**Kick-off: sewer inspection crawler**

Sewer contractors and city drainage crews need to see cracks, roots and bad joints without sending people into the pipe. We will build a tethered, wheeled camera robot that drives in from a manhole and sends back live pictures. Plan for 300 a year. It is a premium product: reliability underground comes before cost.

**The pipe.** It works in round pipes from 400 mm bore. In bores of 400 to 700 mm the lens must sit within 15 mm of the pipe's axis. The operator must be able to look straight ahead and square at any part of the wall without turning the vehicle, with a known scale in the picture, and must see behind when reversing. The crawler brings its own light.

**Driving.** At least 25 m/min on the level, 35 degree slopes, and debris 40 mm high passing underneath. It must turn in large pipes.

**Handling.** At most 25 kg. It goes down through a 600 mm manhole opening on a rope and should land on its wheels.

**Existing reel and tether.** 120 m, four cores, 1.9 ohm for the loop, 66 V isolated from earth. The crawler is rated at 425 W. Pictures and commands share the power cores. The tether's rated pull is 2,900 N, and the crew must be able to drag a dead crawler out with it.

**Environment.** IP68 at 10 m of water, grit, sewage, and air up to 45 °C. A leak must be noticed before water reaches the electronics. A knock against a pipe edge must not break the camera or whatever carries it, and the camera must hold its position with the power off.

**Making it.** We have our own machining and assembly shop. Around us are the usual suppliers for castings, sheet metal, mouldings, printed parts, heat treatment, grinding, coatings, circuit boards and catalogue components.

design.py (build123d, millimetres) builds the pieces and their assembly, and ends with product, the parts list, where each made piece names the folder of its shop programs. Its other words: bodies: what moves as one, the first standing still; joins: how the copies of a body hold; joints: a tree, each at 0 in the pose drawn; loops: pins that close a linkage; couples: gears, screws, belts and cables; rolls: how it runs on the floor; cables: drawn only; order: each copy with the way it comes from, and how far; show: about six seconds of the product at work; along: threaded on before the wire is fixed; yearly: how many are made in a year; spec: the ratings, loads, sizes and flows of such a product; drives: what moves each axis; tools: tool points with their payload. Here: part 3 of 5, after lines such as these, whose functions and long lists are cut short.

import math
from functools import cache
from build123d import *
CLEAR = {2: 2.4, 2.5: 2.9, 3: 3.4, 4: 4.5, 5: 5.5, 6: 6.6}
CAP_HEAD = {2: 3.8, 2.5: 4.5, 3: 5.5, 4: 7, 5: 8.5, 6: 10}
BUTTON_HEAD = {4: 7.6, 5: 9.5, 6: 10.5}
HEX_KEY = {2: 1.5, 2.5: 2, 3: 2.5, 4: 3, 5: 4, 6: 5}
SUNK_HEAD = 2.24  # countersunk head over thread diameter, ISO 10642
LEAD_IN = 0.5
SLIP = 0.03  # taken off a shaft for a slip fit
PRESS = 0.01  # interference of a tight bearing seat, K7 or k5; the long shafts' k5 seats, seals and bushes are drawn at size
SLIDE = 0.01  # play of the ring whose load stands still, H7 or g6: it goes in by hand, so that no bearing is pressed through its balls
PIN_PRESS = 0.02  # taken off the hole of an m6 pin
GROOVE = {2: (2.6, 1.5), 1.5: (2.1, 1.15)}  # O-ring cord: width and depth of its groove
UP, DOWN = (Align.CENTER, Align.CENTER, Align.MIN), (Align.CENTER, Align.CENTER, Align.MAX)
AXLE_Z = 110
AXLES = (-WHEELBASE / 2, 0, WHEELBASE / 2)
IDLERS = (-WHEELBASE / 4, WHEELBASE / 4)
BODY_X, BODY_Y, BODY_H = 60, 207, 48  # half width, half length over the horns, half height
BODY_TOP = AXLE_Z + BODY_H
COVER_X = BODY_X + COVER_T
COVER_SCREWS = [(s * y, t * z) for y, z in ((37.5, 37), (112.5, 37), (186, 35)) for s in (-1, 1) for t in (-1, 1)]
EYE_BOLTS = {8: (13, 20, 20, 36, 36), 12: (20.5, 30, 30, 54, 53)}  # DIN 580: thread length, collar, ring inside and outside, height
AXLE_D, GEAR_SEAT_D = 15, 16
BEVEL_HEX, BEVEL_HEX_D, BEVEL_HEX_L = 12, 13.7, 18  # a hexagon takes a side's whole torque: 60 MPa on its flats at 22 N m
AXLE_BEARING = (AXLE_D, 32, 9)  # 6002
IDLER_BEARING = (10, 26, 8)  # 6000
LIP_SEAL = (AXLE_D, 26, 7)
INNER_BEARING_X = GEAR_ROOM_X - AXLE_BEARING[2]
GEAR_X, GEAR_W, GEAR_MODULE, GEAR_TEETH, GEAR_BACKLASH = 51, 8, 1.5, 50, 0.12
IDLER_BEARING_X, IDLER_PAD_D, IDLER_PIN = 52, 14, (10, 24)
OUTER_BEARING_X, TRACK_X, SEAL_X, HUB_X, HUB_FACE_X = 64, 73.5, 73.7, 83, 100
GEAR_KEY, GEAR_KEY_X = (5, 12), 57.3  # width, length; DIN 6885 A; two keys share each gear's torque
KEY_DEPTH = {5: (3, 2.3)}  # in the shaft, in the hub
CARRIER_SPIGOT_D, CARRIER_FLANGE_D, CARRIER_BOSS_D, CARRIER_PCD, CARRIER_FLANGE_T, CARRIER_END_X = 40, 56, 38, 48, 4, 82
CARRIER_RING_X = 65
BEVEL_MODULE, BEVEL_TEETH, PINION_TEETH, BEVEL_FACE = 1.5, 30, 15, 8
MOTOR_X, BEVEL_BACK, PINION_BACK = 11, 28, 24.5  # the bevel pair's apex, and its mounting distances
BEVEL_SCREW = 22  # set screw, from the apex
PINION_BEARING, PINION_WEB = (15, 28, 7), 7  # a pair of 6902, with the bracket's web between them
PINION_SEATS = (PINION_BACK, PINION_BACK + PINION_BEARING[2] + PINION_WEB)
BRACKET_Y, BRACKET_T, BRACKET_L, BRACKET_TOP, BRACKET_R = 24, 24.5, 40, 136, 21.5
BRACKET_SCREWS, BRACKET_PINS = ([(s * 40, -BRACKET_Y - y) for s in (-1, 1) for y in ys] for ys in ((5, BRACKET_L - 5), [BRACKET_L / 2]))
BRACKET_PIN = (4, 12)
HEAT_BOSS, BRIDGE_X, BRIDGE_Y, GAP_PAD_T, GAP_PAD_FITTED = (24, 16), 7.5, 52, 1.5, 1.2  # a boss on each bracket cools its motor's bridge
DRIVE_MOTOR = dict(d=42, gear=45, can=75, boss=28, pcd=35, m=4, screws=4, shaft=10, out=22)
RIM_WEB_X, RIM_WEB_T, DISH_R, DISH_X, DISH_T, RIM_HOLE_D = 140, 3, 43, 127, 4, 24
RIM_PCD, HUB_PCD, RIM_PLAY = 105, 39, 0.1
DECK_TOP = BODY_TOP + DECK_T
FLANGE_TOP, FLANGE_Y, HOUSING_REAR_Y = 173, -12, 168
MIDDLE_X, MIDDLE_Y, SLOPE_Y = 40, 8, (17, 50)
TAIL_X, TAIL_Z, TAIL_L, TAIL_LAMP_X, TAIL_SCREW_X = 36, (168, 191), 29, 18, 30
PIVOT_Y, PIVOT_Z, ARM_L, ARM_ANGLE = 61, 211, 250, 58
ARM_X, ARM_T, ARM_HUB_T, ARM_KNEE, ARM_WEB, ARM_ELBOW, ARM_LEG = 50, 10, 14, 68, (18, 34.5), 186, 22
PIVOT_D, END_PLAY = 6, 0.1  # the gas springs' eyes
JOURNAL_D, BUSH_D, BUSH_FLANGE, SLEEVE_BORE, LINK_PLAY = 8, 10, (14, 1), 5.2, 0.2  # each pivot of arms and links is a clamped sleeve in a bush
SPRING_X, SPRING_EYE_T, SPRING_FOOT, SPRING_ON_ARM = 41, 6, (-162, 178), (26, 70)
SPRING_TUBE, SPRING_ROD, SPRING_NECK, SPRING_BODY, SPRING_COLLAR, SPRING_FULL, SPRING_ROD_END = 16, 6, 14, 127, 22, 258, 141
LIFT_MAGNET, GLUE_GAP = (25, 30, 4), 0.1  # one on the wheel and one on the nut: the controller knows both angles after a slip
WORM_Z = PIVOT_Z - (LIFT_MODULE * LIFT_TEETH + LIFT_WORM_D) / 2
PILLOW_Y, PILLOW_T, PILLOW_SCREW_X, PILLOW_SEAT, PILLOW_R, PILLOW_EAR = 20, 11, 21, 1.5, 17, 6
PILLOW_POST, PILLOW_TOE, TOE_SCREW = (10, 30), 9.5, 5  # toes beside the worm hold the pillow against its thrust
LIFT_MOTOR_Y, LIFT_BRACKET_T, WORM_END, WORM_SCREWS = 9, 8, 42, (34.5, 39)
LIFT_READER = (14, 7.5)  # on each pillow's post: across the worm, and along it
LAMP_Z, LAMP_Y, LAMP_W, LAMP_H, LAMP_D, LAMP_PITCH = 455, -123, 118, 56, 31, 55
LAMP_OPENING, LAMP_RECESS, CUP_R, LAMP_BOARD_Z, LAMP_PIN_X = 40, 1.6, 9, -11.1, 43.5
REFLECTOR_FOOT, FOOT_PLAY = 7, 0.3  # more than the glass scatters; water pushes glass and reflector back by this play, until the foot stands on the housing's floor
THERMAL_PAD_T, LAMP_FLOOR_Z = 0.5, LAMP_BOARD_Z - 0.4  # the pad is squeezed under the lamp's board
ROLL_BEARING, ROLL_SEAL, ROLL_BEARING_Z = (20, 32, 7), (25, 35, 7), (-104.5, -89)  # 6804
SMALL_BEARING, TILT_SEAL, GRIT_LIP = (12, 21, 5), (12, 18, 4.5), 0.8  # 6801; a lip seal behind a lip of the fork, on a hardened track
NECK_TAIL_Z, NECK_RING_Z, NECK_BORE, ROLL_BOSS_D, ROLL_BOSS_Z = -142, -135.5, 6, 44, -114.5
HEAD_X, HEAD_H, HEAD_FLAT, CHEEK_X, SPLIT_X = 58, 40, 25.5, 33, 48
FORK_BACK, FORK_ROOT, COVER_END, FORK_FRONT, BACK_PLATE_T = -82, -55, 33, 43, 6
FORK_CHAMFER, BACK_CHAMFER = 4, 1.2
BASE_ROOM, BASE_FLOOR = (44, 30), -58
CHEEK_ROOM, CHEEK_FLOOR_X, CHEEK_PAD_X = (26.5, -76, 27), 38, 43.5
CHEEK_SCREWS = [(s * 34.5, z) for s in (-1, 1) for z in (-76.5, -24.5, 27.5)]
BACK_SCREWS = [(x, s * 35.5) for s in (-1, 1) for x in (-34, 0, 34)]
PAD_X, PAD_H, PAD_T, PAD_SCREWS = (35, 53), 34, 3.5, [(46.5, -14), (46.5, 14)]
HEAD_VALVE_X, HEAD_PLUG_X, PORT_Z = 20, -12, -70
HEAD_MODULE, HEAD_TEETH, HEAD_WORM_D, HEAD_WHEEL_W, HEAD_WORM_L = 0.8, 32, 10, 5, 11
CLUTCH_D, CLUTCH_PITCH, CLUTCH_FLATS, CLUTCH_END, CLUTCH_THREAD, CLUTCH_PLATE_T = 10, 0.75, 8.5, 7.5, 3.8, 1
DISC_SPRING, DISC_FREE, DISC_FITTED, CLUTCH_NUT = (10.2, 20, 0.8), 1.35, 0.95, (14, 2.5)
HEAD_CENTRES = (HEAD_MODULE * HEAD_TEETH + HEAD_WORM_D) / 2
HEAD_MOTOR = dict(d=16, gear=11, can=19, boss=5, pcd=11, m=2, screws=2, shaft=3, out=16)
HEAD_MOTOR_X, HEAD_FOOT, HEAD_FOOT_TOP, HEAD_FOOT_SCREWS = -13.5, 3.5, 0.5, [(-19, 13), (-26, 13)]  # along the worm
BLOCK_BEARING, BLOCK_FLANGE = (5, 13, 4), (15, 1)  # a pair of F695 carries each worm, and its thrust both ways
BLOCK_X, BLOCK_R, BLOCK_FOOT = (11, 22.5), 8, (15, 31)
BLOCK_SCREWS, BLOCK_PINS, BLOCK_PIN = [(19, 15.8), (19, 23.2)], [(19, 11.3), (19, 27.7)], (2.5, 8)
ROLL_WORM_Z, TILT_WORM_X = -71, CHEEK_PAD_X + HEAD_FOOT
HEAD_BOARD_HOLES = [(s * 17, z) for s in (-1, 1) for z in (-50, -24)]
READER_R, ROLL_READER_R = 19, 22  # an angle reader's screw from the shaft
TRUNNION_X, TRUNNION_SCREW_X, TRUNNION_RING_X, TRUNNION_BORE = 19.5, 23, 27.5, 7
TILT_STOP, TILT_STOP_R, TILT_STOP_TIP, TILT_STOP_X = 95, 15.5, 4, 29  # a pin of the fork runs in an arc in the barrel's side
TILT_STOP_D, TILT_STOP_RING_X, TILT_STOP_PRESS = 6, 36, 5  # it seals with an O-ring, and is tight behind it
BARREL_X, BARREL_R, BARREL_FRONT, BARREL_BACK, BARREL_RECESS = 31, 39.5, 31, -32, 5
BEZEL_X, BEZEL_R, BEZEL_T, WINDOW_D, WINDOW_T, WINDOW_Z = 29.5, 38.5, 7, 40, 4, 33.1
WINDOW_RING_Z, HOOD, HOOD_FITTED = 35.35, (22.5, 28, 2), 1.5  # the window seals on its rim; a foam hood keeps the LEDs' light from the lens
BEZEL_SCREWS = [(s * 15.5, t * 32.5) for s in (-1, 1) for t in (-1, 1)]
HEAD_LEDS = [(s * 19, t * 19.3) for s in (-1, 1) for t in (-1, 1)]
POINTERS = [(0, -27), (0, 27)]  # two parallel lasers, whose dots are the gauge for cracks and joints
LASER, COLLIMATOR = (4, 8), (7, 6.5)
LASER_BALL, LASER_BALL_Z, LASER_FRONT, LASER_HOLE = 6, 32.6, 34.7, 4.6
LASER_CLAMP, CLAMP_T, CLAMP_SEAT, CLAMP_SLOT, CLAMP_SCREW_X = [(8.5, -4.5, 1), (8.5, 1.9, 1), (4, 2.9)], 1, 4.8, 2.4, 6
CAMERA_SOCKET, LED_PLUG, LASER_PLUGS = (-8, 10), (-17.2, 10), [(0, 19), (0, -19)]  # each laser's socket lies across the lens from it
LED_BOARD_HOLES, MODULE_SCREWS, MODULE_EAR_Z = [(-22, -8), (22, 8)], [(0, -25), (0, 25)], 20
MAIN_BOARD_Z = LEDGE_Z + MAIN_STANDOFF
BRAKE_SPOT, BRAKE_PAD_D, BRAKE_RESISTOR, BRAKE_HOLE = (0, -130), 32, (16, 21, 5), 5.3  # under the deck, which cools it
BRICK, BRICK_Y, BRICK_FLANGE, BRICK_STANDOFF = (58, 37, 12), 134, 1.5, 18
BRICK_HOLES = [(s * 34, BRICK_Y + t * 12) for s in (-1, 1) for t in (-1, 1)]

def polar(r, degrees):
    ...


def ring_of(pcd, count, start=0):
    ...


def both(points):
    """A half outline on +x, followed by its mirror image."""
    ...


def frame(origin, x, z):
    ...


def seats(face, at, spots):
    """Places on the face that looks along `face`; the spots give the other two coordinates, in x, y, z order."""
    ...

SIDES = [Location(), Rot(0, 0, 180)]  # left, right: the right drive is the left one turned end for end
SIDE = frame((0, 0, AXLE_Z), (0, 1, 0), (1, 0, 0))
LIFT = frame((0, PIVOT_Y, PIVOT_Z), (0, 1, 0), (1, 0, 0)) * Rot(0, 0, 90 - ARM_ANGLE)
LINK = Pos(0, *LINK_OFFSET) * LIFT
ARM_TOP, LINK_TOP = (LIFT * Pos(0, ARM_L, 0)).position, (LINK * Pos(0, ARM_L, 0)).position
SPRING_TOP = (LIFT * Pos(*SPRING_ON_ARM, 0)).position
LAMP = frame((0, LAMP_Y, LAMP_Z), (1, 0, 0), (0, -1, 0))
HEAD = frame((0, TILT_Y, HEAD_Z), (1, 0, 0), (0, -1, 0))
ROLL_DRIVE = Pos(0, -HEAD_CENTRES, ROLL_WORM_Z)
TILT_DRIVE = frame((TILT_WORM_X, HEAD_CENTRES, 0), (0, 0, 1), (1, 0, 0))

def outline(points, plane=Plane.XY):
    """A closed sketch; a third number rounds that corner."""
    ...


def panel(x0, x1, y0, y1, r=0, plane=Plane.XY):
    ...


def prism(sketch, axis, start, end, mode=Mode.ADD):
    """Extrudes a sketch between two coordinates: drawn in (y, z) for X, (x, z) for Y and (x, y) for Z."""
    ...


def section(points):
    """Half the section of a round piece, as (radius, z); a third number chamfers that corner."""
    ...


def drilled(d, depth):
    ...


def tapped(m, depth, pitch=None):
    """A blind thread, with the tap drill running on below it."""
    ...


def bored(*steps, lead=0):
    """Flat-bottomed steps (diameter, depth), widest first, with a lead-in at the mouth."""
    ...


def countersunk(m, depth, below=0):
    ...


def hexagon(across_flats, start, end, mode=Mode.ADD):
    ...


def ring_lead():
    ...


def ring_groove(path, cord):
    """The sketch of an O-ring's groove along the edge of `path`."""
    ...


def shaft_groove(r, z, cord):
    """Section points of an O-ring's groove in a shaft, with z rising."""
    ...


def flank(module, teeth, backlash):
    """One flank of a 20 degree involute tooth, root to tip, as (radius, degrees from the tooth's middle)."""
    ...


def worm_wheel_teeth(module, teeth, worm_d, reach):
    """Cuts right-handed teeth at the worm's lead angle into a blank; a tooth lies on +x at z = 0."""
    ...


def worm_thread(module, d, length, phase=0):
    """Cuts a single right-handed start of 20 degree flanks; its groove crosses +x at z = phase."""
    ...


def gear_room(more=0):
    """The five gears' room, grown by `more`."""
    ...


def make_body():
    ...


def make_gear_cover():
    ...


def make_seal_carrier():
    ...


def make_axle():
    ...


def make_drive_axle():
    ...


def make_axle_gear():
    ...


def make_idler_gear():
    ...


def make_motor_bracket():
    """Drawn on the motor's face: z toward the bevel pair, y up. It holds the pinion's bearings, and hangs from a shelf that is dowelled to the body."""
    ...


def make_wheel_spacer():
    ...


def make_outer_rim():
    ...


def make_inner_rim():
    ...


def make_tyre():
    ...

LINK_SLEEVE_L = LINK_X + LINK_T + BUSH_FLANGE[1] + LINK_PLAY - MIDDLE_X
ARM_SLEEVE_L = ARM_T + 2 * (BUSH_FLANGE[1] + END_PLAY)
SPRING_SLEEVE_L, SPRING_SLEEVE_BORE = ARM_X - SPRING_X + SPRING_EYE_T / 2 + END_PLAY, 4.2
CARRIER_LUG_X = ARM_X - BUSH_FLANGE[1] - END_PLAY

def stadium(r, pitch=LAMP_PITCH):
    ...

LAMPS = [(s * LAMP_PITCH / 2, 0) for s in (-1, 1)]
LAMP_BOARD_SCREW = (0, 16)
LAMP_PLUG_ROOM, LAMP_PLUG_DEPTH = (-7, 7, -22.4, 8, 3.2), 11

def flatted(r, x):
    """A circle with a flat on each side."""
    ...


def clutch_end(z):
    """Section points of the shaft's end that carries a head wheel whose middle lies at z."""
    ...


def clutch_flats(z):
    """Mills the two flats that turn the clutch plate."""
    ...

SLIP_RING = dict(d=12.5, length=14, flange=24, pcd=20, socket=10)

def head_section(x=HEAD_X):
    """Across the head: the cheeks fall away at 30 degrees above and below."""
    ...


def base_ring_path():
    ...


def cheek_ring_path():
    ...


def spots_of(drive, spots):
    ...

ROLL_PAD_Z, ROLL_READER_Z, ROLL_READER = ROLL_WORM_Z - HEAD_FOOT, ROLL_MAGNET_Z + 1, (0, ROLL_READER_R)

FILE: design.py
@cache
def make_back_plate():
    back, spigot = FORK_BACK - BACK_PLATE_T, FORK_BACK + 2
    seal_floor, front_seat = ROLL_BOSS_Z + ROLL_SEAL[2] + 0.5, ROLL_BEARING_Z[1]
    with BuildPart() as plate:
        prism(head_section(), "Z", back, FORK_BACK)
        chamfer(plate.edges().group_by(Axis.Z)[0], BACK_CHAMFER)
        revolve(section([(0, ROLL_BOSS_Z), (ROLL_BOSS_D / 2, ROLL_BOSS_Z, 1), (ROLL_BOSS_D / 2, back), (0, back)]), Axis.Z)
        with BuildSketch() as rim:  # pilot
            add(panel(-BASE_ROOM[0] + 0.05, BASE_ROOM[0] - 0.05, -BASE_ROOM[1] + 0.05, BASE_ROOM[1] - 0.05, 4.4))
        prism(rim.sketch, "Z", FORK_BACK, spigot)
        prism(ring_groove(base_ring_path(), 1.5), "Z", FORK_BACK - GROOVE[1.5][1], FORK_BACK, Mode.SUBTRACT)
        feet = spots_of(ROLL_DRIVE, HEAD_FOOT_SCREWS)
        prism(panel(feet[1].X - 3.5, feet[0].X + 2, feet[0].Y - 4, feet[0].Y + 4, 1), "Z", spigot, ROLL_PAD_Z)  # pad of the roll drive
        prism(panel(ROLL_BEARING[1] / 2 + 0.6, BLOCK_X[1], BLOCK_R + 0.3 - HEAD_CENTRES, BLOCK_FOOT[1] - HEAD_CENTRES, 1), "Z", spigot, ROLL_PAD_Z)  # and of its worm block
        prism(panel(-4, 4, ROLL_READER_R - 2.6, ROLL_READER_R + 4, 1), "Z", spigot, ROLL_READER_Z)  # post of the angle reader
        with Locations(*seats("-Z", ROLL_BOSS_Z, [(0, 0)])):
            bored((ROLL_SEAL[1], seal_floor - ROLL_BOSS_Z), (ROLL_BEARING[1] - PRESS, ROLL_BEARING_Z[0] + ROLL_BEARING[2] - ROLL_BOSS_Z), (28, spigot - ROLL_BOSS_Z), lead=LEAD_IN)
        with Locations((0, 0, spigot)):
            bored((ROLL_BEARING[1] - PRESS, spigot - front_seat), lead=LEAD_IN)
        with Locations(*[(p.X, p.Y, ROLL_PAD_Z) for p in feet + spots_of(ROLL_DRIVE, BLOCK_SCREWS)]):
            tapped(2.5, 6.8)
        with Locations(*[(p.X, p.Y, ROLL_PAD_Z) for p in spots_of(ROLL_DRIVE, BLOCK_PINS)]):
            drilled(BLOCK_PIN[0] - PIN_PRESS, BLOCK_PIN[1] / 2 + 1)
        with Locations((*ROLL_READER, ROLL_READER_Z)):
            tapped(2.5, 4.2)
        with Locations(*seats("-Z", back, BACK_SCREWS)):
            bored((6, 3), (CLEAR[3], BACK_PLATE_T))
    return plate.part


TILT_READER, TILT_BEARING_X, TILT_SEAL_X = (0, READER_R), CHEEK_PAD_X - SMALL_BEARING[2], CHEEK_X + GRIT_LIP


@cache
def make_fork():
    room_y, room_back, room_front = CHEEK_ROOM
    feet = spots_of(TILT_DRIVE, HEAD_FOOT_SCREWS)
    with BuildPart() as fork:
        prism(head_section(), "Z", COVER_END, FORK_FRONT)
        chamfer(fork.edges().group_by(Axis.Z)[-1], FORK_CHAMFER)
        prism(panel(-SPLIT_X, SPLIT_X, -HEAD_H, HEAD_H), "Z", FORK_BACK, COVER_END)
        prism(outline(both([(CHEEK_X, FORK_ROOT, 6.2), (CHEEK_X, FORK_FRONT)])), "Y", -HEAD_H, HEAD_H, Mode.SUBTRACT)  # round root
        prism(panel(-BASE_ROOM[0], BASE_ROOM[0], -BASE_ROOM[1], BASE_ROOM[1], 4.2), "Z", FORK_BACK, BASE_FLOOR, Mode.SUBTRACT)
        for s, face in ((1, "+X"), (-1, "-X")):  # rooms in the cheeks: the tilt drive on the left, the board on the right
            with BuildSketch() as pads:
                Circle(12.5)
                if s > 0:
                    add(panel(-TILT_STOP_D, feet[0].Y + 4, feet[1].Z - 3.5, 0, 1))
                    add(panel(-12.5, HEAD_CENTRES - BLOCK_R - 0.3, 0, BLOCK_X[1], 1))
                else:
                    add(panel(-4, 4, 0, READER_R + 2.5, 1))
                fillet([v for v in pads.vertices() if abs(math.hypot(v.X, v.Y) - 12.5) < 0.01 and abs(v.Y) > 1 and abs(v.X) < 12], 2.1)
                if s < 0:
                    with Locations(*HEAD_BOARD_HOLES):
                        Circle(3)
            prism(panel(-room_y, room_y, room_back, room_front, 6.5), "X", s * CHEEK_FLOOR_X, s * SPLIT_X, Mode.SUBTRACT)
            prism(pads.sketch, "X", s * CHEEK_FLOOR_X, s * CHEEK_PAD_X)
            with Locations(*seats(face, s * CHEEK_PAD_X, [(0, 0)])):
                bored((SMALL_BEARING[1] + SLIDE, SMALL_BEARING[2]), (TILT_SEAL[0] + 1, CHEEK_PAD_X - CHEEK_X), lead=0.4)
            with Locations(*seats(face, s * TILT_BEARING_X, [(0, 0)])):
                bored((TILT_SEAL[1], TILT_BEARING_X - TILT_SEAL_X), lead=0.3)
            with Locations(*seats(face, s * CHEEK_PAD_X, [(p.Y, p.Z) for p in feet + spots_of(TILT_DRIVE, BLOCK_SCREWS)] if s > 0 else [TILT_READER, *HEAD_BOARD_HOLES])):
                tapped(2.5, 6.8)
            with Locations(*seats(face, s * SPLIT_X, CHEEK_SCREWS)):
                tapped(2.5, 6.8)
            with Locations(*seats("+Z", FORK_FRONT, [(s * x, y) for x, y in PAD_SCREWS])):
                tapped(2, 5.2)
        with Locations(*seats("+X", CHEEK_PAD_X, [(p.Y, p.Z) for p in spots_of(TILT_DRIVE, BLOCK_PINS)])):
            drilled(BLOCK_PIN[0] - PIN_PRESS, BLOCK_PIN[1] / 2 + 1)
        with Locations(*seats("+X", CHEEK_PAD_X, [(0, -TILT_STOP_R)])):
            bored((TILT_STOP_D, CHEEK_PAD_X - CHEEK_X), lead=LEAD_IN)
        with Locations(*seats("-Z", FORK_BACK, BACK_SCREWS)):
            tapped(3, 7.8)
        with Locations(*seats("+Y", HEAD_H, [(HEAD_VALVE_X, PORT_Z), (HEAD_PLUG_X, PORT_Z)])):
            bored((8, HEAD_H - BASE_ROOM[1]))
    return fork.part


@cache
def make_tilt_stop_pin():
    """Its O-ring shuts the hole in the fork's wall; the tilt motor's bracket lies over its end."""
    tip, slim, tight, seat = TILT_STOP_TIP / 2, (TILT_STOP_D - SLIP) / 2, (TILT_STOP_D + PIN_PRESS) / 2, CHEEK_PAD_X - TILT_STOP_PRESS
    with BuildPart() as pin:
        revolve(section([(0, TILT_STOP_X), (tip, TILT_STOP_X, 0.4), (tip, CHEEK_X), (slim, CHEEK_X, 0.4), *shaft_groove(slim, TILT_STOP_RING_X, 1.5), (slim, seat - 0.5), (tight, seat),
                         (tight, CHEEK_PAD_X, 0.3), (0, CHEEK_PAD_X)]), Axis.Z)
    return pin.part


@cache
def make_cheek_cover():
    room_y, room_back, room_front = CHEEK_ROOM
    with BuildPart() as cover:
        prism(head_section(), "Z", FORK_BACK + 0.1, COVER_END - 0.1)
        split(bisect_by=Plane.YZ.offset(SPLIT_X), keep=Keep.TOP)
        prism(panel(-room_y + 0.3, room_y - 0.3, room_back, room_front, 6.5), "X", SPLIT_X, HEAD_X - 2.4, Mode.SUBTRACT)
        prism(ring_groove(cheek_ring_path(), 1.5), "X", SPLIT_X, SPLIT_X + GROOVE[1.5][1], Mode.SUBTRACT)
        with Locations(*seats("+X", HEAD_X, CHEEK_SCREWS)):
            bored((5, HEAD_X - SPLIT_X - 2), (CLEAR[2.5], HEAD_X - SPLIT_X))
    return cover.part


@cache
def make_cheek_pad():
    inner, outer = PAD_X
    with BuildPart() as pad:
        edge = [(inner, -PAD_H, 1), (outer - 6, -PAD_H, 4), (outer, -PAD_H + 10, 6), (outer, PAD_H - 10, 6), (outer - 6, PAD_H, 4), (inner, PAD_H, 1)]
        prism(outline(edge), "Z", 0, PAD_T)
        with Locations(*seats("+Z", PAD_T, PAD_SCREWS)):
            bored((4.2, 2), (CLEAR[2], PAD_T))
    return pad.part

def trunnion(inner_end, outer_end):
    """Plugs into the barrel with an O-ring, and runs in the cheek's lip seal and bearing; its ends are given as section points."""
    r, slim, collar = SMALL_BEARING[0] / 2, (SMALL_BEARING[0] - SLIP) / 2, CHEEK_PAD_X + 1
    revolve(section([inner_end, (slim, TRUNNION_X, LEAD_IN), *shaft_groove(slim, TRUNNION_RING_X, 1.5), (slim, TILT_BEARING_X - 0.5), (r, TILT_BEARING_X), (r, CHEEK_PAD_X),
                     (8.5, CHEEK_PAD_X), (8.5, collar), *outer_end]), Axis.Z)
    prism(panel(-r, r, r - 0.8, r), "Z", TRUNNION_SCREW_X - 2.5, TRUNNION_SCREW_X + 2.5, Mode.SUBTRACT)  # flat for the barrel's set screw


@cache
def make_drive_trunnion():
    with BuildPart() as pin:
        trunnion((0, TRUNNION_X), [*clutch_end(TILT_WORM_X), (0, TILT_WORM_X + CLUTCH_END)])
        clutch_flats(TILT_WORM_X)
    return pin.part


@cache
def make_wire_trunnion():
    bore, slim, end = TRUNNION_BORE / 2, (SMALL_BEARING[0] - SLIP) / 2, CHEEK_PAD_X + 4
    with BuildPart() as pin:
        trunnion((bore, TRUNNION_X, 0.5), [(slim, CHEEK_PAD_X + 1), (slim, end, LEAD_IN), (bore, end, 0.5)])
    return pin.part


@cache
def make_head_wheel():
    half, bore, blank = HEAD_WHEEL_W / 2, CLUTCH_D / 2, HEAD_MODULE * (HEAD_TEETH / 2 + 2)
    with BuildPart() as wheel:
        revolve(section([(bore, -half, LEAD_IN), (blank, -half), (blank, half), (bore, half)]), Axis.Z)
        worm_wheel_teeth(HEAD_MODULE, HEAD_TEETH, HEAD_WORM_D, half + 1)
    return wheel.part


def clutch_outline():
    with BuildSketch() as hole:
        Circle(CLUTCH_D / 2 + 0.1)
        Rectangle(CLUTCH_FLATS + 0.2, 2 * CLUTCH_D, mode=Mode.INTERSECT)
    with BuildSketch() as flat:
        Circle(DISC_SPRING[1] / 2 + 0.5)
        add(hole.sketch, mode=Mode.SUBTRACT)
    return flat.sketch


@cache
def make_clutch_plate():
    with BuildPart() as plate:
        prism(clutch_outline(), "Z", 0, CLUTCH_PLATE_T)
    return plate.part


HEAD_WORM_SCREW, HEAD_WORM_NECK, HEAD_WORM_BORE = -8.2, 3.4, 14
HEAD_WORM_TIP, HEAD_WORM_HUB = HEAD_WORM_D / 2 + HEAD_MODULE, HEAD_WORM_D / 2 - 1.25 * HEAD_MODULE - 0.05
HEAD_WORM_CHAMFER = HEAD_WORM_TIP - HEAD_WORM_HUB  # down to the root at both ends, so that the thread runs out without a feather edge
BLOCK_CLIP_X, E_CLIP = BLOCK_X[1] + BLOCK_FLANGE[1], (4, 9, 0.7)  # DIN 6799: groove, outside, thickness


@cache
def make_head_worm():
    tip, half, back = HEAD_WORM_TIP, HEAD_WORM_L / 2, HEAD_MOTOR_X + 3
    hub, journal, groove = HEAD_WORM_HUB, (BLOCK_BEARING[0] - SLIDE) / 2, E_CLIP[0] / 2
    shoulder, clip, end = BLOCK_X[0] - BLOCK_FLANGE[1], BLOCK_CLIP_X + E_CLIP[2] + 0.05, BLOCK_CLIP_X + 2
    with BuildPart() as worm:
        revolve(section([(0, -half), (tip, -half, HEAD_WORM_CHAMFER), (tip, half, HEAD_WORM_CHAMFER), (0, half)]), Axis.Z)
        worm_thread(HEAD_MODULE, HEAD_WORM_D, HEAD_WORM_L)
        revolve(section([(0, back), (hub, back, 0.3), (hub, -half), (HEAD_WORM_NECK, -half), (HEAD_WORM_NECK, shoulder), (journal, shoulder), (journal, BLOCK_CLIP_X),
                         (groove, BLOCK_CLIP_X), (groove, clip), (journal, clip), (journal, end, 0.3), (0, end)]), Axis.Z)
        with Locations(*seats("-Z", back, [(0, 0)])):
            drilled(HEAD_MOTOR["shaft"], HEAD_WORM_BORE)
        with Locations(*seats("+X", hub, [(0, HEAD_WORM_SCREW)])):
            bored((2, hub))
    return worm.part


@cache
def make_worm_block():
    """Carries a head worm in two flanged bearings; two dowels in its foot set the centre distance."""
    (near, far), (toe, reach) = BLOCK_X, BLOCK_FOOT
    with BuildPart() as block:
        prism(panel(near, far, -BLOCK_R, BLOCK_R), "Z", -BLOCK_R, BLOCK_R)
        prism(outline([(toe - 3.3, BLOCK_R - 1), (toe - 3.3, BLOCK_R), (toe, BLOCK_R, 3.2), (toe, reach), (far, reach), (far, BLOCK_R - 1)]), "Z", -HEAD_FOOT, HEAD_FOOT_TOP)
        with Locations(*seats("+X", far, [(0, 0)])):
            bored((BLOCK_BEARING[1] - PRESS, far - near), lead=0.3)
        with Locations(*seats("-X", near, [(0, 0)])):
            bored((BLOCK_BEARING[1] - PRESS, 1), lead=0.3)
        for d, spots in ((CLEAR[2.5], BLOCK_SCREWS), (BLOCK_PIN[0] + SLIP, BLOCK_PINS)):
            with Locations(*seats("+Z", HEAD_FOOT_TOP, spots)):
                bored((d, HEAD_FOOT + HEAD_FOOT_TOP))
    return block.part


@cache
def make_head_motor_bracket():
    """Takes only the motor's own torque; the worm's bore lines it up before it is screwed down."""
    face, r, (far, side) = HEAD_MOTOR_X, HEAD_MOTOR["d"] / 2, HEAD_FOOT_SCREWS[1]
    with BuildPart() as bracket:
        plan = [(face, -r), (face + 2.5, -r), (face + 2.5, r + 0.8), (face - 0.5, side + 0.5), (face - 0.5, side + 3.5), (far - 3.5, side + 3.5), (far - 3.5, r + 0.3), (face, r + 0.3)]
        prism(outline(plan), "Z", -HEAD_FOOT, HEAD_FOOT_TOP)
        prism(panel(face, face + 2.5, -r, r + 0.8), "Z", -HEAD_FOOT, r - 3)
        prism(panel(face, face + 2.5, -r, r + 0.8), "Z", 3 - r, -HEAD_FOOT)
        with Locations(*seats("+X", face + 2.5, [(0, 0)])):
            bored((HEAD_MOTOR["boss"] + 0.1, 2.5))
        with Locations(*seats("+X", face + 2.5, ring_of(HEAD_MOTOR["pcd"], 2))):
            countersunk(2, 2.5)
        with Locations(*seats("+Z", HEAD_FOOT_TOP, HEAD_FOOT_SCREWS)):
            bored((CLEAR[2.5], HEAD_FOOT + HEAD_FOOT_TOP))
    return bracket.part


def barrel_ring_path():
    return flatted(32.6, 27.7)


BARREL_FLOOR = BARREL_FRONT - BARREL_RECESS


@cache
def make_barrel():
    with BuildPart() as barrel:
        revolve(section([(0, BARREL_BACK), (29, BARREL_BACK, 1), (BARREL_R, 2), (BARREL_R, BARREL_FRONT, 1), (0, BARREL_FRONT)]), Axis.Z)
        prism(panel(-BARREL_X, BARREL_X, -HEAD_H, HEAD_H), "Z", BARREL_BACK, BARREL_FRONT, Mode.INTERSECT)
        # rooms for the LED board and the zoom module
        prism(flatted(30.5, 25.5), "Z", BARREL_FLOOR, BARREL_FRONT, Mode.SUBTRACT)
        prism(panel(-TRUNNION_X, TRUNNION_X, -21.5, 21.5, 6.2), "Z", BARREL_BACK + 3, BARREL_FLOOR, Mode.SUBTRACT)
        prism(panel(-4.5, 4.5, -28.5, 28.5, 3.2), "Z", MODULE_EAR_Z, BARREL_FLOOR, Mode.SUBTRACT)
        prism(ring_groove(barrel_ring_path(), 1.5), "Z", BARREL_FRONT - GROOVE[1.5][1], BARREL_FRONT, Mode.SUBTRACT)
        with Locations(*seats("+X", BARREL_X, [(0, 0)]), *seats("-X", -BARREL_X, [(0, 0)])):
            bored((SMALL_BEARING[0], BARREL_X))
            ring_lead()
        with BuildSketch() as track:  # of the stop pin
            with BuildLine() as arc:
                CenterArc((0, 0), TILT_STOP_R, -90 - TILT_STOP, 2 * TILT_STOP)
            SlotArc(arc.edge(), TILT_STOP_TIP + 0.4)
        prism(track.sketch, "X", TILT_STOP_X - 0.5, BARREL_X, Mode.SUBTRACT)
        with Locations(*seats("+Z", BARREL_FLOOR, [(s * TRUNNION_SCREW_X, 0) for s in (-1, 1)])):
            bored((CLEAR[4], 10), (4, BARREL_FLOOR))
        with Locations(*seats("+Z", BARREL_FRONT, BEZEL_SCREWS)):
            tapped(3, 6.3)
        with Locations(*seats("+Z", BARREL_FLOOR, LED_BOARD_HOLES), *seats("+Z", MODULE_EAR_Z, MODULE_SCREWS)):
            tapped(2, 5.2)
    return barrel.part


BEZEL_FACE = BARREL_FRONT + BEZEL_T
LENS_D, LENS_T, LENS_Z = 8, 2.5, BEZEL_FACE - 3
CLAMP_Z = LASER_BALL_Z - math.sqrt(LASER_BALL ** 2 - CLAMP_SEAT ** 2) / 2 - CLAMP_T  # the clamp bears on its ball, 0.2 short of the bezel
CLAMP_SCREWS = [(x + s * CLAMP_SCREW_X, y) for x, y in POINTERS for s in (-1, 1)]


@cache
def make_bezel():
    bore, seat, clip = WINDOW_D / 2, WINDOW_Z + WINDOW_T, WINDOW_Z - 1.1
    gland = [(2 * bore - r, z) for r, z in reversed(shaft_groove(bore, WINDOW_RING_Z, 1.5))]
    with BuildPart() as bezel:
        revolve(section([
            (bore, BARREL_FRONT, LEAD_IN), (BEZEL_R, BARREL_FRONT), (BEZEL_R, BEZEL_FACE, 1.5), (22.5, BEZEL_FACE), (21, BEZEL_FACE + 2), (18, BEZEL_FACE + 2, 0.5),
            (18, seat), (bore, seat), *gland, (bore, WINDOW_Z), (bore + 1, WINDOW_Z), (bore + 1, clip), (bore, clip)]), Axis.Z)
        prism(panel(-BEZEL_X, BEZEL_X, -HEAD_H, HEAD_H), "Z", BARREL_FRONT, BEZEL_FACE + 2, Mode.INTERSECT)
        for d, spots in ((COLLIMATOR[0] + GLUE_GAP, HEAD_LEDS), (LASER_HOLE, POINTERS)):
            with Locations(*seats("+Z", BEZEL_FACE, spots)):
                bored((LENS_D + GLUE_GAP, BEZEL_FACE - LENS_Z), (d, BEZEL_T), lead=0.4)
        with Locations(*seats("+Z", LASER_BALL_Z, POINTERS)):  # seats of the lasers' balls
            Sphere(LASER_BALL / 2, mode=Mode.SUBTRACT)
            bored((LASER_BALL, LASER_BALL_Z - BARREL_FRONT))
        with Locations(*seats("-Z", BARREL_FRONT, CLAMP_SCREWS)):
            tapped(2, 3.6)
        with Locations(*seats("+Z", BEZEL_FACE, BEZEL_SCREWS)):
            bored((6, 2.5), (CLEAR[3], BEZEL_T))
    return bezel.part


@cache
def make_laser_clamp():
    """Presses a laser's ball into its seat; the lead goes in by the slot."""
    with BuildPart() as clamp:
        with BuildSketch():
            add(outline(both(LASER_CLAMP)))
            Circle(CLAMP_SEAT / 2, mode=Mode.SUBTRACT)
            add(panel(-CLAMP_SLOT / 2, CLAMP_SLOT / 2, 0, CLAMP_SEAT), mode=Mode.SUBTRACT)
            with Locations(*both([(CLAMP_SCREW_X, 0)])):
                Circle(CLEAR[2] / 2, mode=Mode.SUBTRACT)
        extrude(amount=CLAMP_T)
    return clamp.part


# ---------------------------------------------------------------- Bought parts
def turned(*points):
    with BuildPart() as part:
        revolve(section(list(points)), Axis.Z)
    return part.part


def socket_screw(points, key, top, depth):
    with BuildPart() as screw:
        revolve(section(points), Axis.Z)
        hexagon(key, top - depth, top, Mode.SUBTRACT)
    return screw.part


@cache
def make_cap_screw(m, length):
    head = CAP_HEAD[m] / 2
    return socket_screw([(0, -length), (m / 2, -length, 0.12 * m), (m / 2, 0), (head, 0), (head, m, 0.1 * m), (0, m)], HEX_KEY[m], m, 0.55 * m)


@cache
def make_sunk_screw(m, length):
    head = SUNK_HEAD * m / 2
    return socket_screw([(0, -length), (m / 2, -length, 0.1 * m), (m / 2, m / 2 - head), (head, 0), (0, 0)], 0.63 * m, 0, 0.44 * m)


@cache
def make_button_screw(m, length):
    head = BUTTON_HEAD[m] / 2
    return socket_screw([(0, -length), (m / 2, -length, 0.1 * m), (m / 2, 0), (head, 0), (head, 0.08 * m), (0.8 * head, 0.34 * m), (0.42 * m, 0.55 * m), (0, 0.55 * m)], 0.66 * m, 0.55 * m, 0.35 * m)


@cache
def make_set_screw(m, length):
    return socket_screw([(0, -length), (m / 2, -length, 0.12 * m), (m / 2, 0), (0, 0)], m / 2, 0, 0.39 * length)


@cache
def make_shoulder_screw(length):
    """ISO 7379, 6 mm shoulder and M5, drawn within its length tolerance of +0.25."""
    top, r = length + 2 * END_PLAY, (PIVOT_D - SLIP) / 2
    return socket_screw([(0, -9.5), (2.5, -9.5, 0.5), (2.5, -2.4), (1.95, -2.4), (1.95, 0), (r, 0), (r, top), (5, top), (5, top + 4.5, 0.5), (0, top + 4.5)], 3, top + 4.5, 2.4)


@cache
def make_lock_nut(m):
    flats, body, high = {4: (7, 3.2, 5), 5: (8, 4.7, 6.2)}[m]
    with BuildPart() as nut:
        hexagon(flats, 0, body)
        revolve(section([(0, body), (0.47 * flats, body), (0.4 * flats, high), (0, high)]), Axis.Z)
        with Locations((0, 0, high)):
            bored((m, high))
    return nut.part


@cache
def make_round_nut():
    d, high = CLUTCH_NUT
    with BuildPart() as nut:
        add(make_ring(CLUTCH_D, d, high))
        prism(panel(-0.75, 0.75, -d, d), "Z", high - 1, high, Mode.SUBTRACT)
    return nut.part


@cache
def make_disc_spring(size, fitted):
    """As fitted, with its rim on z = 0."""
    bore, outside, t = size
    return turned((outside / 2, 0), (outside / 2, t), (bore / 2, fitted), (bore / 2, fitted - t))


@cache
def make_e_clip():
    groove, outside, t = E_CLIP
    with BuildPart() as clip:
        add(make_ring(groove, outside, t))
        prism(outline(both([(0.42 * groove, 0), (0.42 * groove, -groove / 2), (0.7 * groove, -outside / 2)])), "Z", 0, t, Mode.SUBTRACT)
    return clip.part


@cache
def make_ring(bore, outside, width):
    return turned((bore / 2, 0), (outside / 2, 0), (outside / 2, width), (bore / 2, width))


@cache
def make_disc(d, length, edge=0.2):
    return turned((0, 0), (d / 2, 0, edge), (d / 2, length, edge), (0, length))


@cache
def make_inner_ring(size):
    bore, outside, width = size
    return make_ring(bore, bore + 0.32 * (outside - bore), width)


@cache
def make_outer_ring(size):
    """With the balls and both seals."""
    bore, outside, width = size
    seal, race = (bore + 0.32 * (outside - bore)) / 2 + 0.1, outside / 2 - 0.14 * (outside - bore)
    return turned((seal, 0.3), (race, 0.3), (race, 0), (outside / 2, 0), (outside / 2, width), (race, width), (race, width - 0.3), (seal, width - 0.3))


@cache
def make_flanged_ring():
    """The outer ring of an F695, its flange on z = 0."""
    with BuildPart() as ring:
        add(make_outer_ring(BLOCK_BEARING))
        add(make_ring(BLOCK_BEARING[1], *BLOCK_FLANGE))
    return ring.part


@cache
def make_lip_seal(size):
    """Two sprung lips, back to back: one holds the air in, the other keeps the water out."""
    r, h, w = size[0] / 2, (size[1] - size[0]) / 2, size[2]
    half = [(1, 0.9), (0.93, 1), (0.76, 1), (0.72, 0.57), (0.36, 0.57), (0.33, 0.64), (0.48, 0.7), (0.48, 0.84), (0.38, 0.88), (0.42, 0.95), (0.25, 0.98), (0, 0.8), (0.2, 0.54)]
    return turned(*[(r + a * h, b * w) for a, b in (*half, *[(a, 1 - b) for a, b in reversed(half)])])


@cache
def make_o_ring(bore, cord):
    with BuildPart() as ring:
        Torus((bore + cord) / 2, cord / 2)
    return ring.part


def make_laid_ring(path, cord):
    """A large O-ring as it lies in its groove."""
    edge = path.faces()[0].outer_wire()
    with BuildPart() as ring:
        with BuildSketch(Plane(edge @ 0, z_dir=edge % 0)):
            Circle(cord / 2)
        sweep(path=edge)
    return ring.part


@cache
def make_circlip(groove, width, lug, thick):
    inner = groove / 2
    with BuildPart() as clip:
        with BuildSketch():
            with Locations((0, 0.2 * width)):
                Circle(inner + 0.8 * width)
            with Locations((0, -inner)):
                Rectangle(10, 2 * lug)
            Circle(inner + lug, mode=Mode.INTERSECT)
            Circle(inner, mode=Mode.SUBTRACT)
            with Locations((0, -inner)):
                Rectangle(3.3, 3 * lug, mode=Mode.SUBTRACT)
            with Locations((-3.3, -inner - 1), (3.3, -inner - 1)):
                Circle(0.85, mode=Mode.SUBTRACT)
        extrude(amount=thick)
    return clip.part


@cache
def make_window_ring():
    with BuildPart() as ring:
        add(make_ring(WINDOW_D - 3, WINDOW_D + 2, 1))
        prism(panel(-4, 4, -WINDOW_D, 0), "Z", 0, 1, Mode.SUBTRACT)
    return ring.part


@cache
def make_key(key):
    """Lies along z, its underside on x = 0."""
    with BuildPart() as part:
        with BuildSketch(Plane.YZ):
            SlotOverall(key[1], key[0], rotation=90)
        extrude(amount=key[0])
    return part.part


@cache
def make_bush(length):
    d, t = BUSH_FLANGE
    return turned((JOURNAL_D / 2, t - length), (BUSH_D / 2, t - length, 0.4), (BUSH_D / 2, 0), (d / 2, 0), (d / 2, t), (JOURNAL_D / 2, t))


@cache
def make_standoff(length):
    with BuildPart() as standoff:
        hexagon(5.5, 0, length)
        Cylinder(1.5, 6, align=DOWN)
        with Locations((0, 0, length)):
            bored((3, 7))
    return standoff.part


def motor_screws(motor):
    return ring_of(motor["pcd"], motor["screws"], 45 if motor["screws"] == 4 else 0)


def make_motor(motor):
    """Gearhead, motor and encoder behind z = 0."""
    r, gear, end, boss = motor["d"] / 2, motor["gear"], motor["gear"] + motor["can"], motor["boss"] / 2
    with BuildPart() as case:
        revolve(section([(0, -end), (0.88 * r, -end, 0.5), (0.88 * r, 0.12 * end - end), (0.95 * r, 0.12 * end - end), (0.95 * r, -gear), (r, -gear, 0.3), (r, 0, 0.3), (boss, 0), (boss, r / 9), (0, r / 9)]), Axis.Z)
        with Locations((0, 0, r / 9)):
            bored((motor["shaft"] + 0.1, r / 9 + 6))
        with Locations(*motor_screws(motor)):
            bored((motor["m"], 2 * motor["m"]))
    return case.part


def make_motor_shaft(motor):
    r = motor["shaft"] / 2 - 0.005
    with BuildPart() as shaft:
        revolve(section([(0, -5.9), (r, -5.9), (r, motor["out"], 0.3), (0, motor["out"])]), Axis.Z)
        prism(panel(0.75 * motor["shaft"] / 2, r + 1, -r, r), "Z", 3, motor["out"], Mode.SUBTRACT)
    return shaft.part


def bevel_gear(teeth, mate, back, hub_r, phase):
    """The blank and the teeth of a straight bevel gear, with its apex at the origin and its back at z = back."""
    cone = math.atan2(teeth, mate)
    c, s, m = math.cos(cone), math.sin(cone), BEVEL_MODULE
    far = m * math.hypot(teeth, mate) / 2
    near, virtual = 1 - BEVEL_FACE / far, m * teeth / 2 / c
    heel = lambda height, k=1: (k * (far * s + height * c), k * (far * c - height * s))
    blank = section([(0, heel(-2 * m, near)[1]), heel(-2 * m, near), heel(-1.25 * m, near), heel(-1.25 * m), heel(-2.2 * m), (hub_r, heel(-2.2 * m)[1]), (hub_r, back, 0.5), (0, back)])
    side = [polar(r, a) for r, a in flank(m, teeth / c, 0.24)]
    side = [(virtual - 1.6 * m, side[0][1]), *side[-6::2], side[-1]]
    edge = [Vector(heel(h - virtual)[0], y, heel(h - virtual)[1]) for h, y in [*side, *[(h, -y) for h, y in reversed(side)]]]
    outer, inner = [p * 0.995 for p in edge], [p * (near + 0.01) for p in edge]
    faces = [outer, inner, *[(outer[k - 1], outer[k], inner[k], inner[k - 1]) for k in range(len(edge))]]
    tooth = Solid(Shell([Face(Wire.make_polygon(f)) for f in faces])).fix()
    return blank, [Rot(0, 0, phase + 360 * k / teeth) * tooth for k in range(teeth)]


@cache
def make_bevel_wheel():
    with BuildPart() as gear:
        blank, teeth = bevel_gear(BEVEL_TEETH, PINION_TEETH, BEVEL_BACK, 12, 0)
        revolve(blank, Axis.Z)
        hexagon(BEVEL_HEX, 0, BEVEL_BACK, Mode.SUBTRACT)
        with Locations(*seats("+Y", 12, [(0, BEVEL_SCREW)])):
            bored((4, 12))
        add(teeth)
    return gear.part


@cache
def make_bevel_pinion():
    """Its shank runs in two bearings, and the motor's flatted shaft slides in its bore: the motor gives torque and takes no side load."""
    r, shank, end = DRIVE_MOTOR["shaft"] / 2, (PINION_BEARING[0] + PRESS) / 2, PINION_SEATS[1] + PINION_BEARING[2]
    with BuildPart() as gear:
        blank, teeth = bevel_gear(PINION_TEETH, BEVEL_TEETH, PINION_BACK, 8.7, 180 / PINION_TEETH)
        revolve(blank, Axis.Z)
        revolve(section([(0, PINION_BACK), (shank, PINION_BACK), (shank, end, LEAD_IN), (0, end)]), Axis.Z)
        with BuildSketch() as bore:
            Circle(r + 0.02)
            add(panel(-r, r, 0.75 * r + 0.02, r + 1), mode=Mode.SUBTRACT)
        prism(bore.sketch, "Z", PINION_BACK, end, Mode.SUBTRACT)
        add(teeth)
    return gear.part


def spring_eye(way):
    """A flat eye at the origin, its neck along z."""
    with BuildSketch() as eye:
        Circle(6)
        add(panel(-4.8, 4.8, 0, way * SPRING_NECK))
        Circle(PIVOT_D / 2 + 0.05, mode=Mode.SUBTRACT)
    prism(eye.sketch, "X", -SPRING_EYE_T / 2, SPRING_EYE_T / 2)


@cache
def make_spring_tube():
    r, end = SPRING_TUBE / 2, SPRING_NECK + SPRING_BODY
    with BuildPart() as tube:
        revolve(section([(0, SPRING_NECK), (r, SPRING_NECK, 2), (r, end - 10), (r - 0.6, end - 9), (r, end - 8), (r, end, 1.2), (SPRING_ROD / 2 + 0.05, end), (SPRING_ROD / 2 + 0.05, SPRING_NECK + 6), (0, SPRING_NECK + 6)]), Axis.Z)
        spring_eye(1)
    return tube.part


@cache
def make_spring_rod():
    return turned((0, -SPRING_ROD_END), (SPRING_ROD / 2, -SPRING_ROD_END), (SPRING_ROD / 2, -SPRING_NECK, 0.5), (0, -SPRING_NECK))


@cache
def make_rod_eye():
    with BuildPart() as eye:
        revolve(section([(0, -SPRING_COLLAR), (5, -SPRING_COLLAR), (5, 4 - SPRING_NECK, 1), (0, 4 - SPRING_NECK)]), Axis.Z)
        spring_eye(-1)
        with Locations(*seats("-Z", -SPRING_COLLAR, [(0, 0)])):
            bored((SPRING_ROD, SPRING_COLLAR - SPRING_NECK + 2))
    return eye.part


@cache
def make_gland():
    with BuildPart() as gland:
        revolve(section([(0, -6), (8, -6), (8, 0), (7.5, 0), (7.5, 15), (8.6, 15), (8, 19), (6, 21), (0, 21)]), Axis.Z)
        hexagon(18, 0, 5)
        hexagon(18, 8, 15)
        with Locations((0, 0, 21)):
            bored((9, 27))
    return gland.part


@cache
def make_valve():
    with BuildPart() as valve:
        revolve(section([(0, -7), (4, -7), (4, 0), (6.5, 0), (6.5, 1), (3.2, 1), (3.2, 11), (4.2, 11), (4.2, 18, 1), (0, 18)]), Axis.Z)
        hexagon(10, 1, 3.5)
    return valve.part


@cache
def make_relief_plug():
    with BuildPart() as plug:
        revolve(section([(0, -7), (4, -7), (4, 0), (8.5, 0), (8.5, 2.5, 0.8), (4, 2.5), (4, 7, 1.5), (0, 7)]), Axis.Z)
        hexagon(11, 2.5, 5)
    return plug.part


@cache
def make_tether_socket():
    with BuildPart() as socket:
        revolve(section([(0, -12), (10, -12), (10, 0), (12, 0), (12, 4), (10, 4), (10, 18, 0.8), (8, 18), (8, 8), (0, 8)]), Axis.Z)
        hexagon(24, 0, 4)
        with Locations(*[(x, y, 8) for x, y in ring_of(8, 4, 45)]):
            Cylinder(0.8, 7, align=UP)
        with Locations((0, 7.5, 8)):
            Box(2, 1.5, 9, align=UP)  # key
        prism(panel(-6, 6, -4, 4), "Z", -22, -12)  # the keyed plug of the leads inside
    return socket.part


@cache
def make_eye_bolt(m):
    length, collar, inside, outside, high = EYE_BOLTS[m]
    with BuildPart() as bolt:
        revolve(section([(0, -length), (m / 2, -length, 0.1 * m), (m / 2, 0), (collar / 2, 0), (collar / 2, m / 2), (0.35 * collar, 0.8 * m), (0, 0.8 * m)]), Axis.Z)
        with Locations((0, 0, high - outside / 2 + 0.1)):
            Torus((inside + outside) / 4, (outside - inside) / 4, rotation=(90, 0, 0))
    return bolt.part


@cache
def make_gap_pad():
    with BuildPart() as pad:
        Box(*HEAT_BOSS, GAP_PAD_T)
    return pad.part


@cache
def make_collimator():
    """Its hollow end goes over an LED."""
    r, high = COLLIMATOR[0] / 2, COLLIMATOR[1]
    return turned((0, 1.5), (2.5, 1.5), (2.5, 0), (2.8, 0), (r, high / 2), (r, high), (0, high))


@cache
def make_laser_ball():
    with BuildPart() as ball:
        Sphere(LASER_BALL / 2)
        Hole((LASER[0] + GLUE_GAP) / 2)
    return ball.part


@cache
def make_brake_resistor():
    """A TO-247 case on z = 0, its screw at the origin, its legs toward -y."""
    width, length, thick = BRAKE_RESISTOR
    with BuildPart() as resistor:
        prism(panel(-width / 2, width / 2, BRAKE_HOLE - length, BRAKE_HOLE), "Z", 0, thick)
        for s in (-1, 1):
            prism(panel(s * 4.4, s * 5.8, BRAKE_HOLE - length - 6, BRAKE_HOLE - length), "Z", 2.3, 3.1)
        with Locations((0, 0, thick)):
            bored((CLEAR[3], thick))
    return resistor.part


@cache
def make_indicator():
    return turned((0, -8), (5.95, -8), (5.95, 0), (9, 0), (9, 1.5), (6.5, 1.5), (5, 2.6), (0, 3))


@cache
def make_thermal_pad():
    with BuildPart() as pad:
        prism(stadium(22), "Z", 0, THERMAL_PAD_T)
        prism(panel(*LAMP_PLUG_ROOM), "Z", 0, THERMAL_PAD_T, Mode.SUBTRACT)
        with Locations(LAMP_BOARD_SCREW, (-LAMP_PIN_X, 0), (LAMP_PIN_X, 0)):
            Hole(CLEAR[3] / 2)
        with Locations(*LAMPS):
            Hole(REFLECTOR_FOOT / 2 + 1)
    return pad.part


@cache
def make_reader():
    """Its screw at the origin, its Hall chip toward -x."""
    with BuildPart() as reader:
        prism(panel(-9, 3, -2.7, 2.7, 1), "Z", 0, 2.5)
        with Locations((0, 0, 2.5)):
            bored((CLEAR[2.5], 2.5))
    return reader.part


@cache
def make_slip_ring():
    """Its flange and the socket of its lead lie behind z = 0, its capsule ahead."""
    r, flange, length = SLIP_RING["d"] / 2, SLIP_RING["flange"] / 2, SLIP_RING["length"]
    with BuildPart() as stator:
        revolve(section([(0, -1.5), (flange, -1.5), (flange, 0), (r, 0), (r, length), (2.5, length), (2.5, length + 2), (0, length + 2)]), Axis.Z)
        prism(panel(-6, 6, -2.5, 2.5), "Z", -SLIP_RING["socket"], -1.5)
        with Locations(*ring_of(SLIP_RING["pcd"], 2, 90)):
            bored((CLEAR[2], 1.5))
    return stator.part


@cache
def make_zoom_module():
    with BuildPart() as module:
        prism(panel(-15, 15, -19, 19, 5), "Z", BARREL_BACK + 4, MODULE_EAR_Z + 2)
        prism(panel(-3.5, 3.5, -28, 28, 3), "Z", MODULE_EAR_Z, MODULE_EAR_Z + 2)
        revolve(section([(0, MODULE_EAR_Z), (14, MODULE_EAR_Z), (14, WINDOW_Z - 1.5, 0.5), (11, WINDOW_Z - 1.5), (9, WINDOW_Z - 4), (5, WINDOW_Z - 3), (0, WINDOW_Z - 2.6)]), Axis.Z)
        prism(panel(-18, -15, CAMERA_SOCKET[0] - 5.5, CAMERA_SOCKET[0] + 5.5), "Z", CAMERA_SOCKET[1], CAMERA_SOCKET[1] + 5)  # its socket looks to the back
        with Locations(*[(x, y, MODULE_EAR_Z + 2) for x, y in MODULE_SCREWS]):
            bored((CLEAR[2], 2))
    return module.part


@cache
def make_brick():
    """A cased module on a flanged base plate."""
    with BuildPart() as brick:
        prism(panel(-BRICK[0] / 2 - 9, BRICK[0] / 2 + 9, -BRICK[1] / 2, BRICK[1] / 2, 3), "Z", 0, BRICK_FLANGE)
        prism(panel(-BRICK[0] / 2, BRICK[0] / 2, -BRICK[1] / 2, BRICK[1] / 2, 2), "Z", BRICK_FLANGE, BRICK[2])
        with Locations(*[(x, y - BRICK_Y, BRICK_FLANGE) for x, y in BRICK_HOLES]):
            bored((CLEAR[3], BRICK_FLANGE))
    return brick.part


# ---------------------------------------------------------------- Places of the copies
FLIP = Rot(180, 0, 0)
AXLE_NAMES = ["left front", "left middle", "left rear", "right rear", "right middle", "right front"]
ON_AXLES = [side * Pos(0, y, 0) * SIDE for side in SIDES for y in AXLES]
ON_IDLERS = [side * Pos(0, y, 0) * SIDE for side in SIDES for y in IDLERS]
ON_SIDES = [side * SIDE for side in SIDES]
WHEEL_AXLES, DRIVE_AXLES = (0, 2, 3, 5), (1, 4)
ON_WHEELS = [ON_AXLES[k] for k in WHEEL_AXLES]
MOTOR_FACE = -BRACKET_Y - BRACKET_T
ON_BRACKETS = [side * frame((0, MOTOR_FACE, AXLE_Z), (-1, 0, 0), (0, 1, 0)) for side in SIDES]
ON_MOTORS = [side * frame((MOTOR_X, MOTOR_FACE, AXLE_Z), (0, 0, 1), (0, 1, 0)) for side in SIDES]
ON_PINIONS = [side * frame((MOTOR_X, 0, AXLE_Z), (1, 0, 0), (0, -1, 0)) for side in SIDES]
ON_LIFT = [LIFT, LIFT * FLIP]  # z points out to the left, and out to the right
LIFT_WORM = frame((0, PIVOT_Y, WORM_Z), (0, 0, 1), (0, 1, 0))
ON_LIFT_MOTOR = frame((0, LIFT_MOTOR_Y, WORM_Z), (0, 0, 1), (0, 1, 0))
ON_PILLOWS = [frame((0, PIVOT_Y + s * PILLOW_Y, WORM_Z), (-s, 0, 0), (0, s, 0)) for s in (-1, 1)]
SPRING_WAY = SPRING_TOP - Vector(0, *SPRING_FOOT)
ALONG_WORM = frame((0, 0, 0), (0, 1, 0), (1, 0, 0))
ON_WORMS = [HEAD * drive * ALONG_WORM for drive in (ROLL_DRIVE, TILT_DRIVE)]
ON_CHEEKS = [HEAD * frame((0, 0, 0), (0, s, 0), (s, 0, 0)) for s in (1, -1)]
ON_HEAD_WHEELS = [HEAD * Pos(0, 0, ROLL_WORM_Z), ON_CHEEKS[0] * Pos(0, 0, TILT_WORM_X)]
ON_HEAD_DRIVES = [HEAD * drive for drive in (ROLL_DRIVE, TILT_DRIVE)]
ON_POSTS = [p * frame((LIFT_READER[0], PILLOW_POST[1], LIFT_READER[1]), (0, 0, 1), (0, 1, 0)) for p in ON_PILLOWS]  # the front one reads the lift's wheel, the rear one its shaft
ON_READERS = [ON_POSTS[1], HEAD * Pos(*ROLL_READER, ROLL_READER_Z) * Rot(0, 0, 90), ON_CHEEKS[1] * Pos(*TILT_READER, CHEEK_PAD_X) * Rot(0, 0, 90), ON_POSTS[0]]
ON_POINTERS = [HEAD * Pos(x, y) * Rot(0, 0, 180 * (y < 0)) for x, y in POINTERS]
ON_LAMPS = [LAMP * side * Pos(LAMP_PITCH / 2, 0) for side in SIDES]
ON_BRAKE = frame((*BRAKE_SPOT, BODY_TOP), (1, 0, 0), (0, 0, -1))
CONVERTER_Z, MODEM_Z, ENCODER_Z = (DECK_TOP + k * (BRICK_FLANGE + BRICK_STANDOFF) for k in range(3))
SQUEEZE = {cord: depth - cord / 2 for cord, (_, depth) in GROOVE.items()}  # a cord's centre lies so far inside its face


def up(z):
    return Pos(0, 0, z)


def each(frames, *places):
    return [f * p for f in frames for p in places]


def across(x, point):
    """A pivot's two ends, left then right, with z pointing outward."""
    return [*seats("+X", x, [tuple(point)[-2:]]), *seats("-X", -x, [tuple(point)[-2:]])]


def radial(face, r, z):
    return seats(face, r, [(0, z)])[0]


# ---------------------------------------------------------------- Assembly
if __name__ == "__main__":
    cap, sunk, grub = make_cap_screw, make_sunk_screw, make_set_screw

    link_foot, tail_face = LINK.position, HOUSING_REAR_Y + TAIL_L
    link_ends, arm_ends = [p for at in (link_foot, LINK_TOP) for p in across(MIDDLE_X + LINK_SLEEVE_L, at)], across(CARRIER_LUG_X + ARM_SLEEVE_L, ARM_TOP)
    cover_ring, cheek_ring = make_laid_ring(gear_room(3), 2), make_laid_ring(cheek_ring_path(), 1.5)
    drive_motor, drive_shaft = make_motor(DRIVE_MOTOR), make_motor_shaft(DRIVE_MOTOR)
    head_motor, head_shaft = make_motor(HEAD_MOTOR), make_motor_shaft(HEAD_MOTOR)
    axle_bearings = each(ON_AXLES, up(INNER_BEARING_X), up(OUTER_BEARING_X))
    small_bearings, pinion_bearings = each(ON_CHEEKS, up(TILT_BEARING_X)), each(ON_PINIONS, *map(up, PINION_SEATS))
    block_bearings = each(ON_WORMS, up(BLOCK_X[0] - BLOCK_FLANGE[1]), up(BLOCK_CLIP_X) * FLIP)
    on_clutches, on_sleeves = each(ON_HEAD_WHEELS, up(HEAD_WHEEL_W / 2)), each(across(ARM_X - SPRING_SLEEVE_L, SPRING_TOP), FLIP)
    on_rods = [frame(SPRING_TOP + (s * SPRING_X, 0, 0), (1, 0, 0), SPRING_WAY) for s in (1, -1)]
    assembly = Compound(children=[
        Pos() * make_body(),  # Body-1
        *[p * make_gear_cover() for p in ON_SIDES],  # Gear cover
        *[p * up(BODY_X - SQUEEZE[2]) * cover_ring for p in ON_SIDES],  # Cover seal
        *[p * sunk(4, 16) for p in each(ON_SIDES, *seats("+Z", COVER_X, COVER_SCREWS))],  # Cover screw
        *[p * make_axle() for p in ON_WHEELS],  # Axle
        *[p * make_drive_axle() for p in ON_SIDES],  # Drive axle
        *[p * make_inner_ring(AXLE_BEARING) for p in axle_bearings],  # Axle bearing inner
        *[p * make_outer_ring(AXLE_BEARING) for p in axle_bearings],  # Axle bearing outer
        *[p * make_axle_gear() for p in ON_AXLES],  # Axle gear
        *[p * make_key(GEAR_KEY) for p in each(ON_AXLES, *each(SIDES, Pos(GEAR_SEAT_D / 2 - KEY_DEPTH[5][0], 0, GEAR_KEY_X)))],  # Gear key
        *[p * make_seal_carrier() for p in ON_AXLES],  # Seal carrier
        *[p * up(CARRIER_RING_X) * make_o_ring(37.5, 1.5) for p in ON_AXLES],  # Carrier O-ring
        *[p * up(SEAL_X + LIP_SEAL[2]) * FLIP * make_lip_seal(LIP_SEAL) for p in ON_AXLES],  # Axle seal
        *[p * cap(3, 8) for p in each(ON_AXLES, *seats("+Z", COVER_X + CARRIER_FLANGE_T, ring_of(CARRIER_PCD, 4, 45)))],  # Carrier screw
        *[p * up(INNER_BEARING_X) * make_disc(*IDLER_PIN, 0.6) for p in ON_IDLERS],  # Idler pin
        *[p * up(IDLER_BEARING_X) * make_inner_ring(IDLER_BEARING) for p in ON_IDLERS],  # Idler bearing inner
        *[p * up(IDLER_BEARING_X) * make_outer_ring(IDLER_BEARING) for p in ON_IDLERS],  # Idler bearing outer
        *[p * Rot(0, 0, 180 / GEAR_TEETH) * make_idler_gear() for p in ON_IDLERS],  # Idler gear
        *[p * up(MOTOR_X) * make_bevel_wheel() for p in ON_SIDES],  # Bevel wheel
        *[p * radial("+Y", 12, MOTOR_X + BEVEL_SCREW) * grub(4, 6) for p in ON_SIDES],  # Bevel set screw
        *[p * make_bevel_pinion() for p in ON_PINIONS],  # Bevel pinion
        *[p * make_inner_ring(PINION_BEARING) for p in pinion_bearings],  # Pinion bearing inner
        *[p * make_outer_ring(PINION_BEARING) for p in pinion_bearings],  # Pinion bearing outer
        *[p * make_motor_bracket() for p in ON_BRACKETS],  # Motor bracket
        *[p * drive_motor for p in ON_MOTORS],  # Drive motor
        *[p * drive_shaft for p in ON_MOTORS],  # Drive motor shaft
        *[p * make_button_screw(4, 30) for p in each(ON_MOTORS, *seats("+Z", BRACKET_T, motor_screws(DRIVE_MOTOR)))],  # Motor screw
        *[p * cap(4, 14) for p in each(SIDES, *seats("+Z", BRACKET_TOP, BRACKET_SCREWS))],  # Bracket screw
        *[p * make_disc(*BRACKET_PIN, 0.4) for p in each(SIDES, *seats("+Z", BRACKET_TOP - BRACKET_PIN[1] - 0.5, BRACKET_PINS))],  # Bracket pin
        *[side * Pos(BRIDGE_X, -BRIDGE_Y, MAIN_BOARD_Z - GAP_PAD_FITTED / 2) * make_gap_pad() for side in SIDES],  # Gap pad

        *[p * make_wheel_spacer() for p in ON_WHEELS],  # Wheel spacer
        *[p * make_outer_rim() for p in ON_WHEELS],  # Outer rim
        *[p * make_inner_rim() for p in ON_WHEELS],  # Inner rim
        *[p * make_tyre() for p in ON_WHEELS],  # Tyre
        *[p * cap(5, 12) for p in each(ON_WHEELS, *seats("+Z", RIM_WEB_X + RIM_WEB_T, ring_of(RIM_PCD, 6, 90)))],  # Rim screw
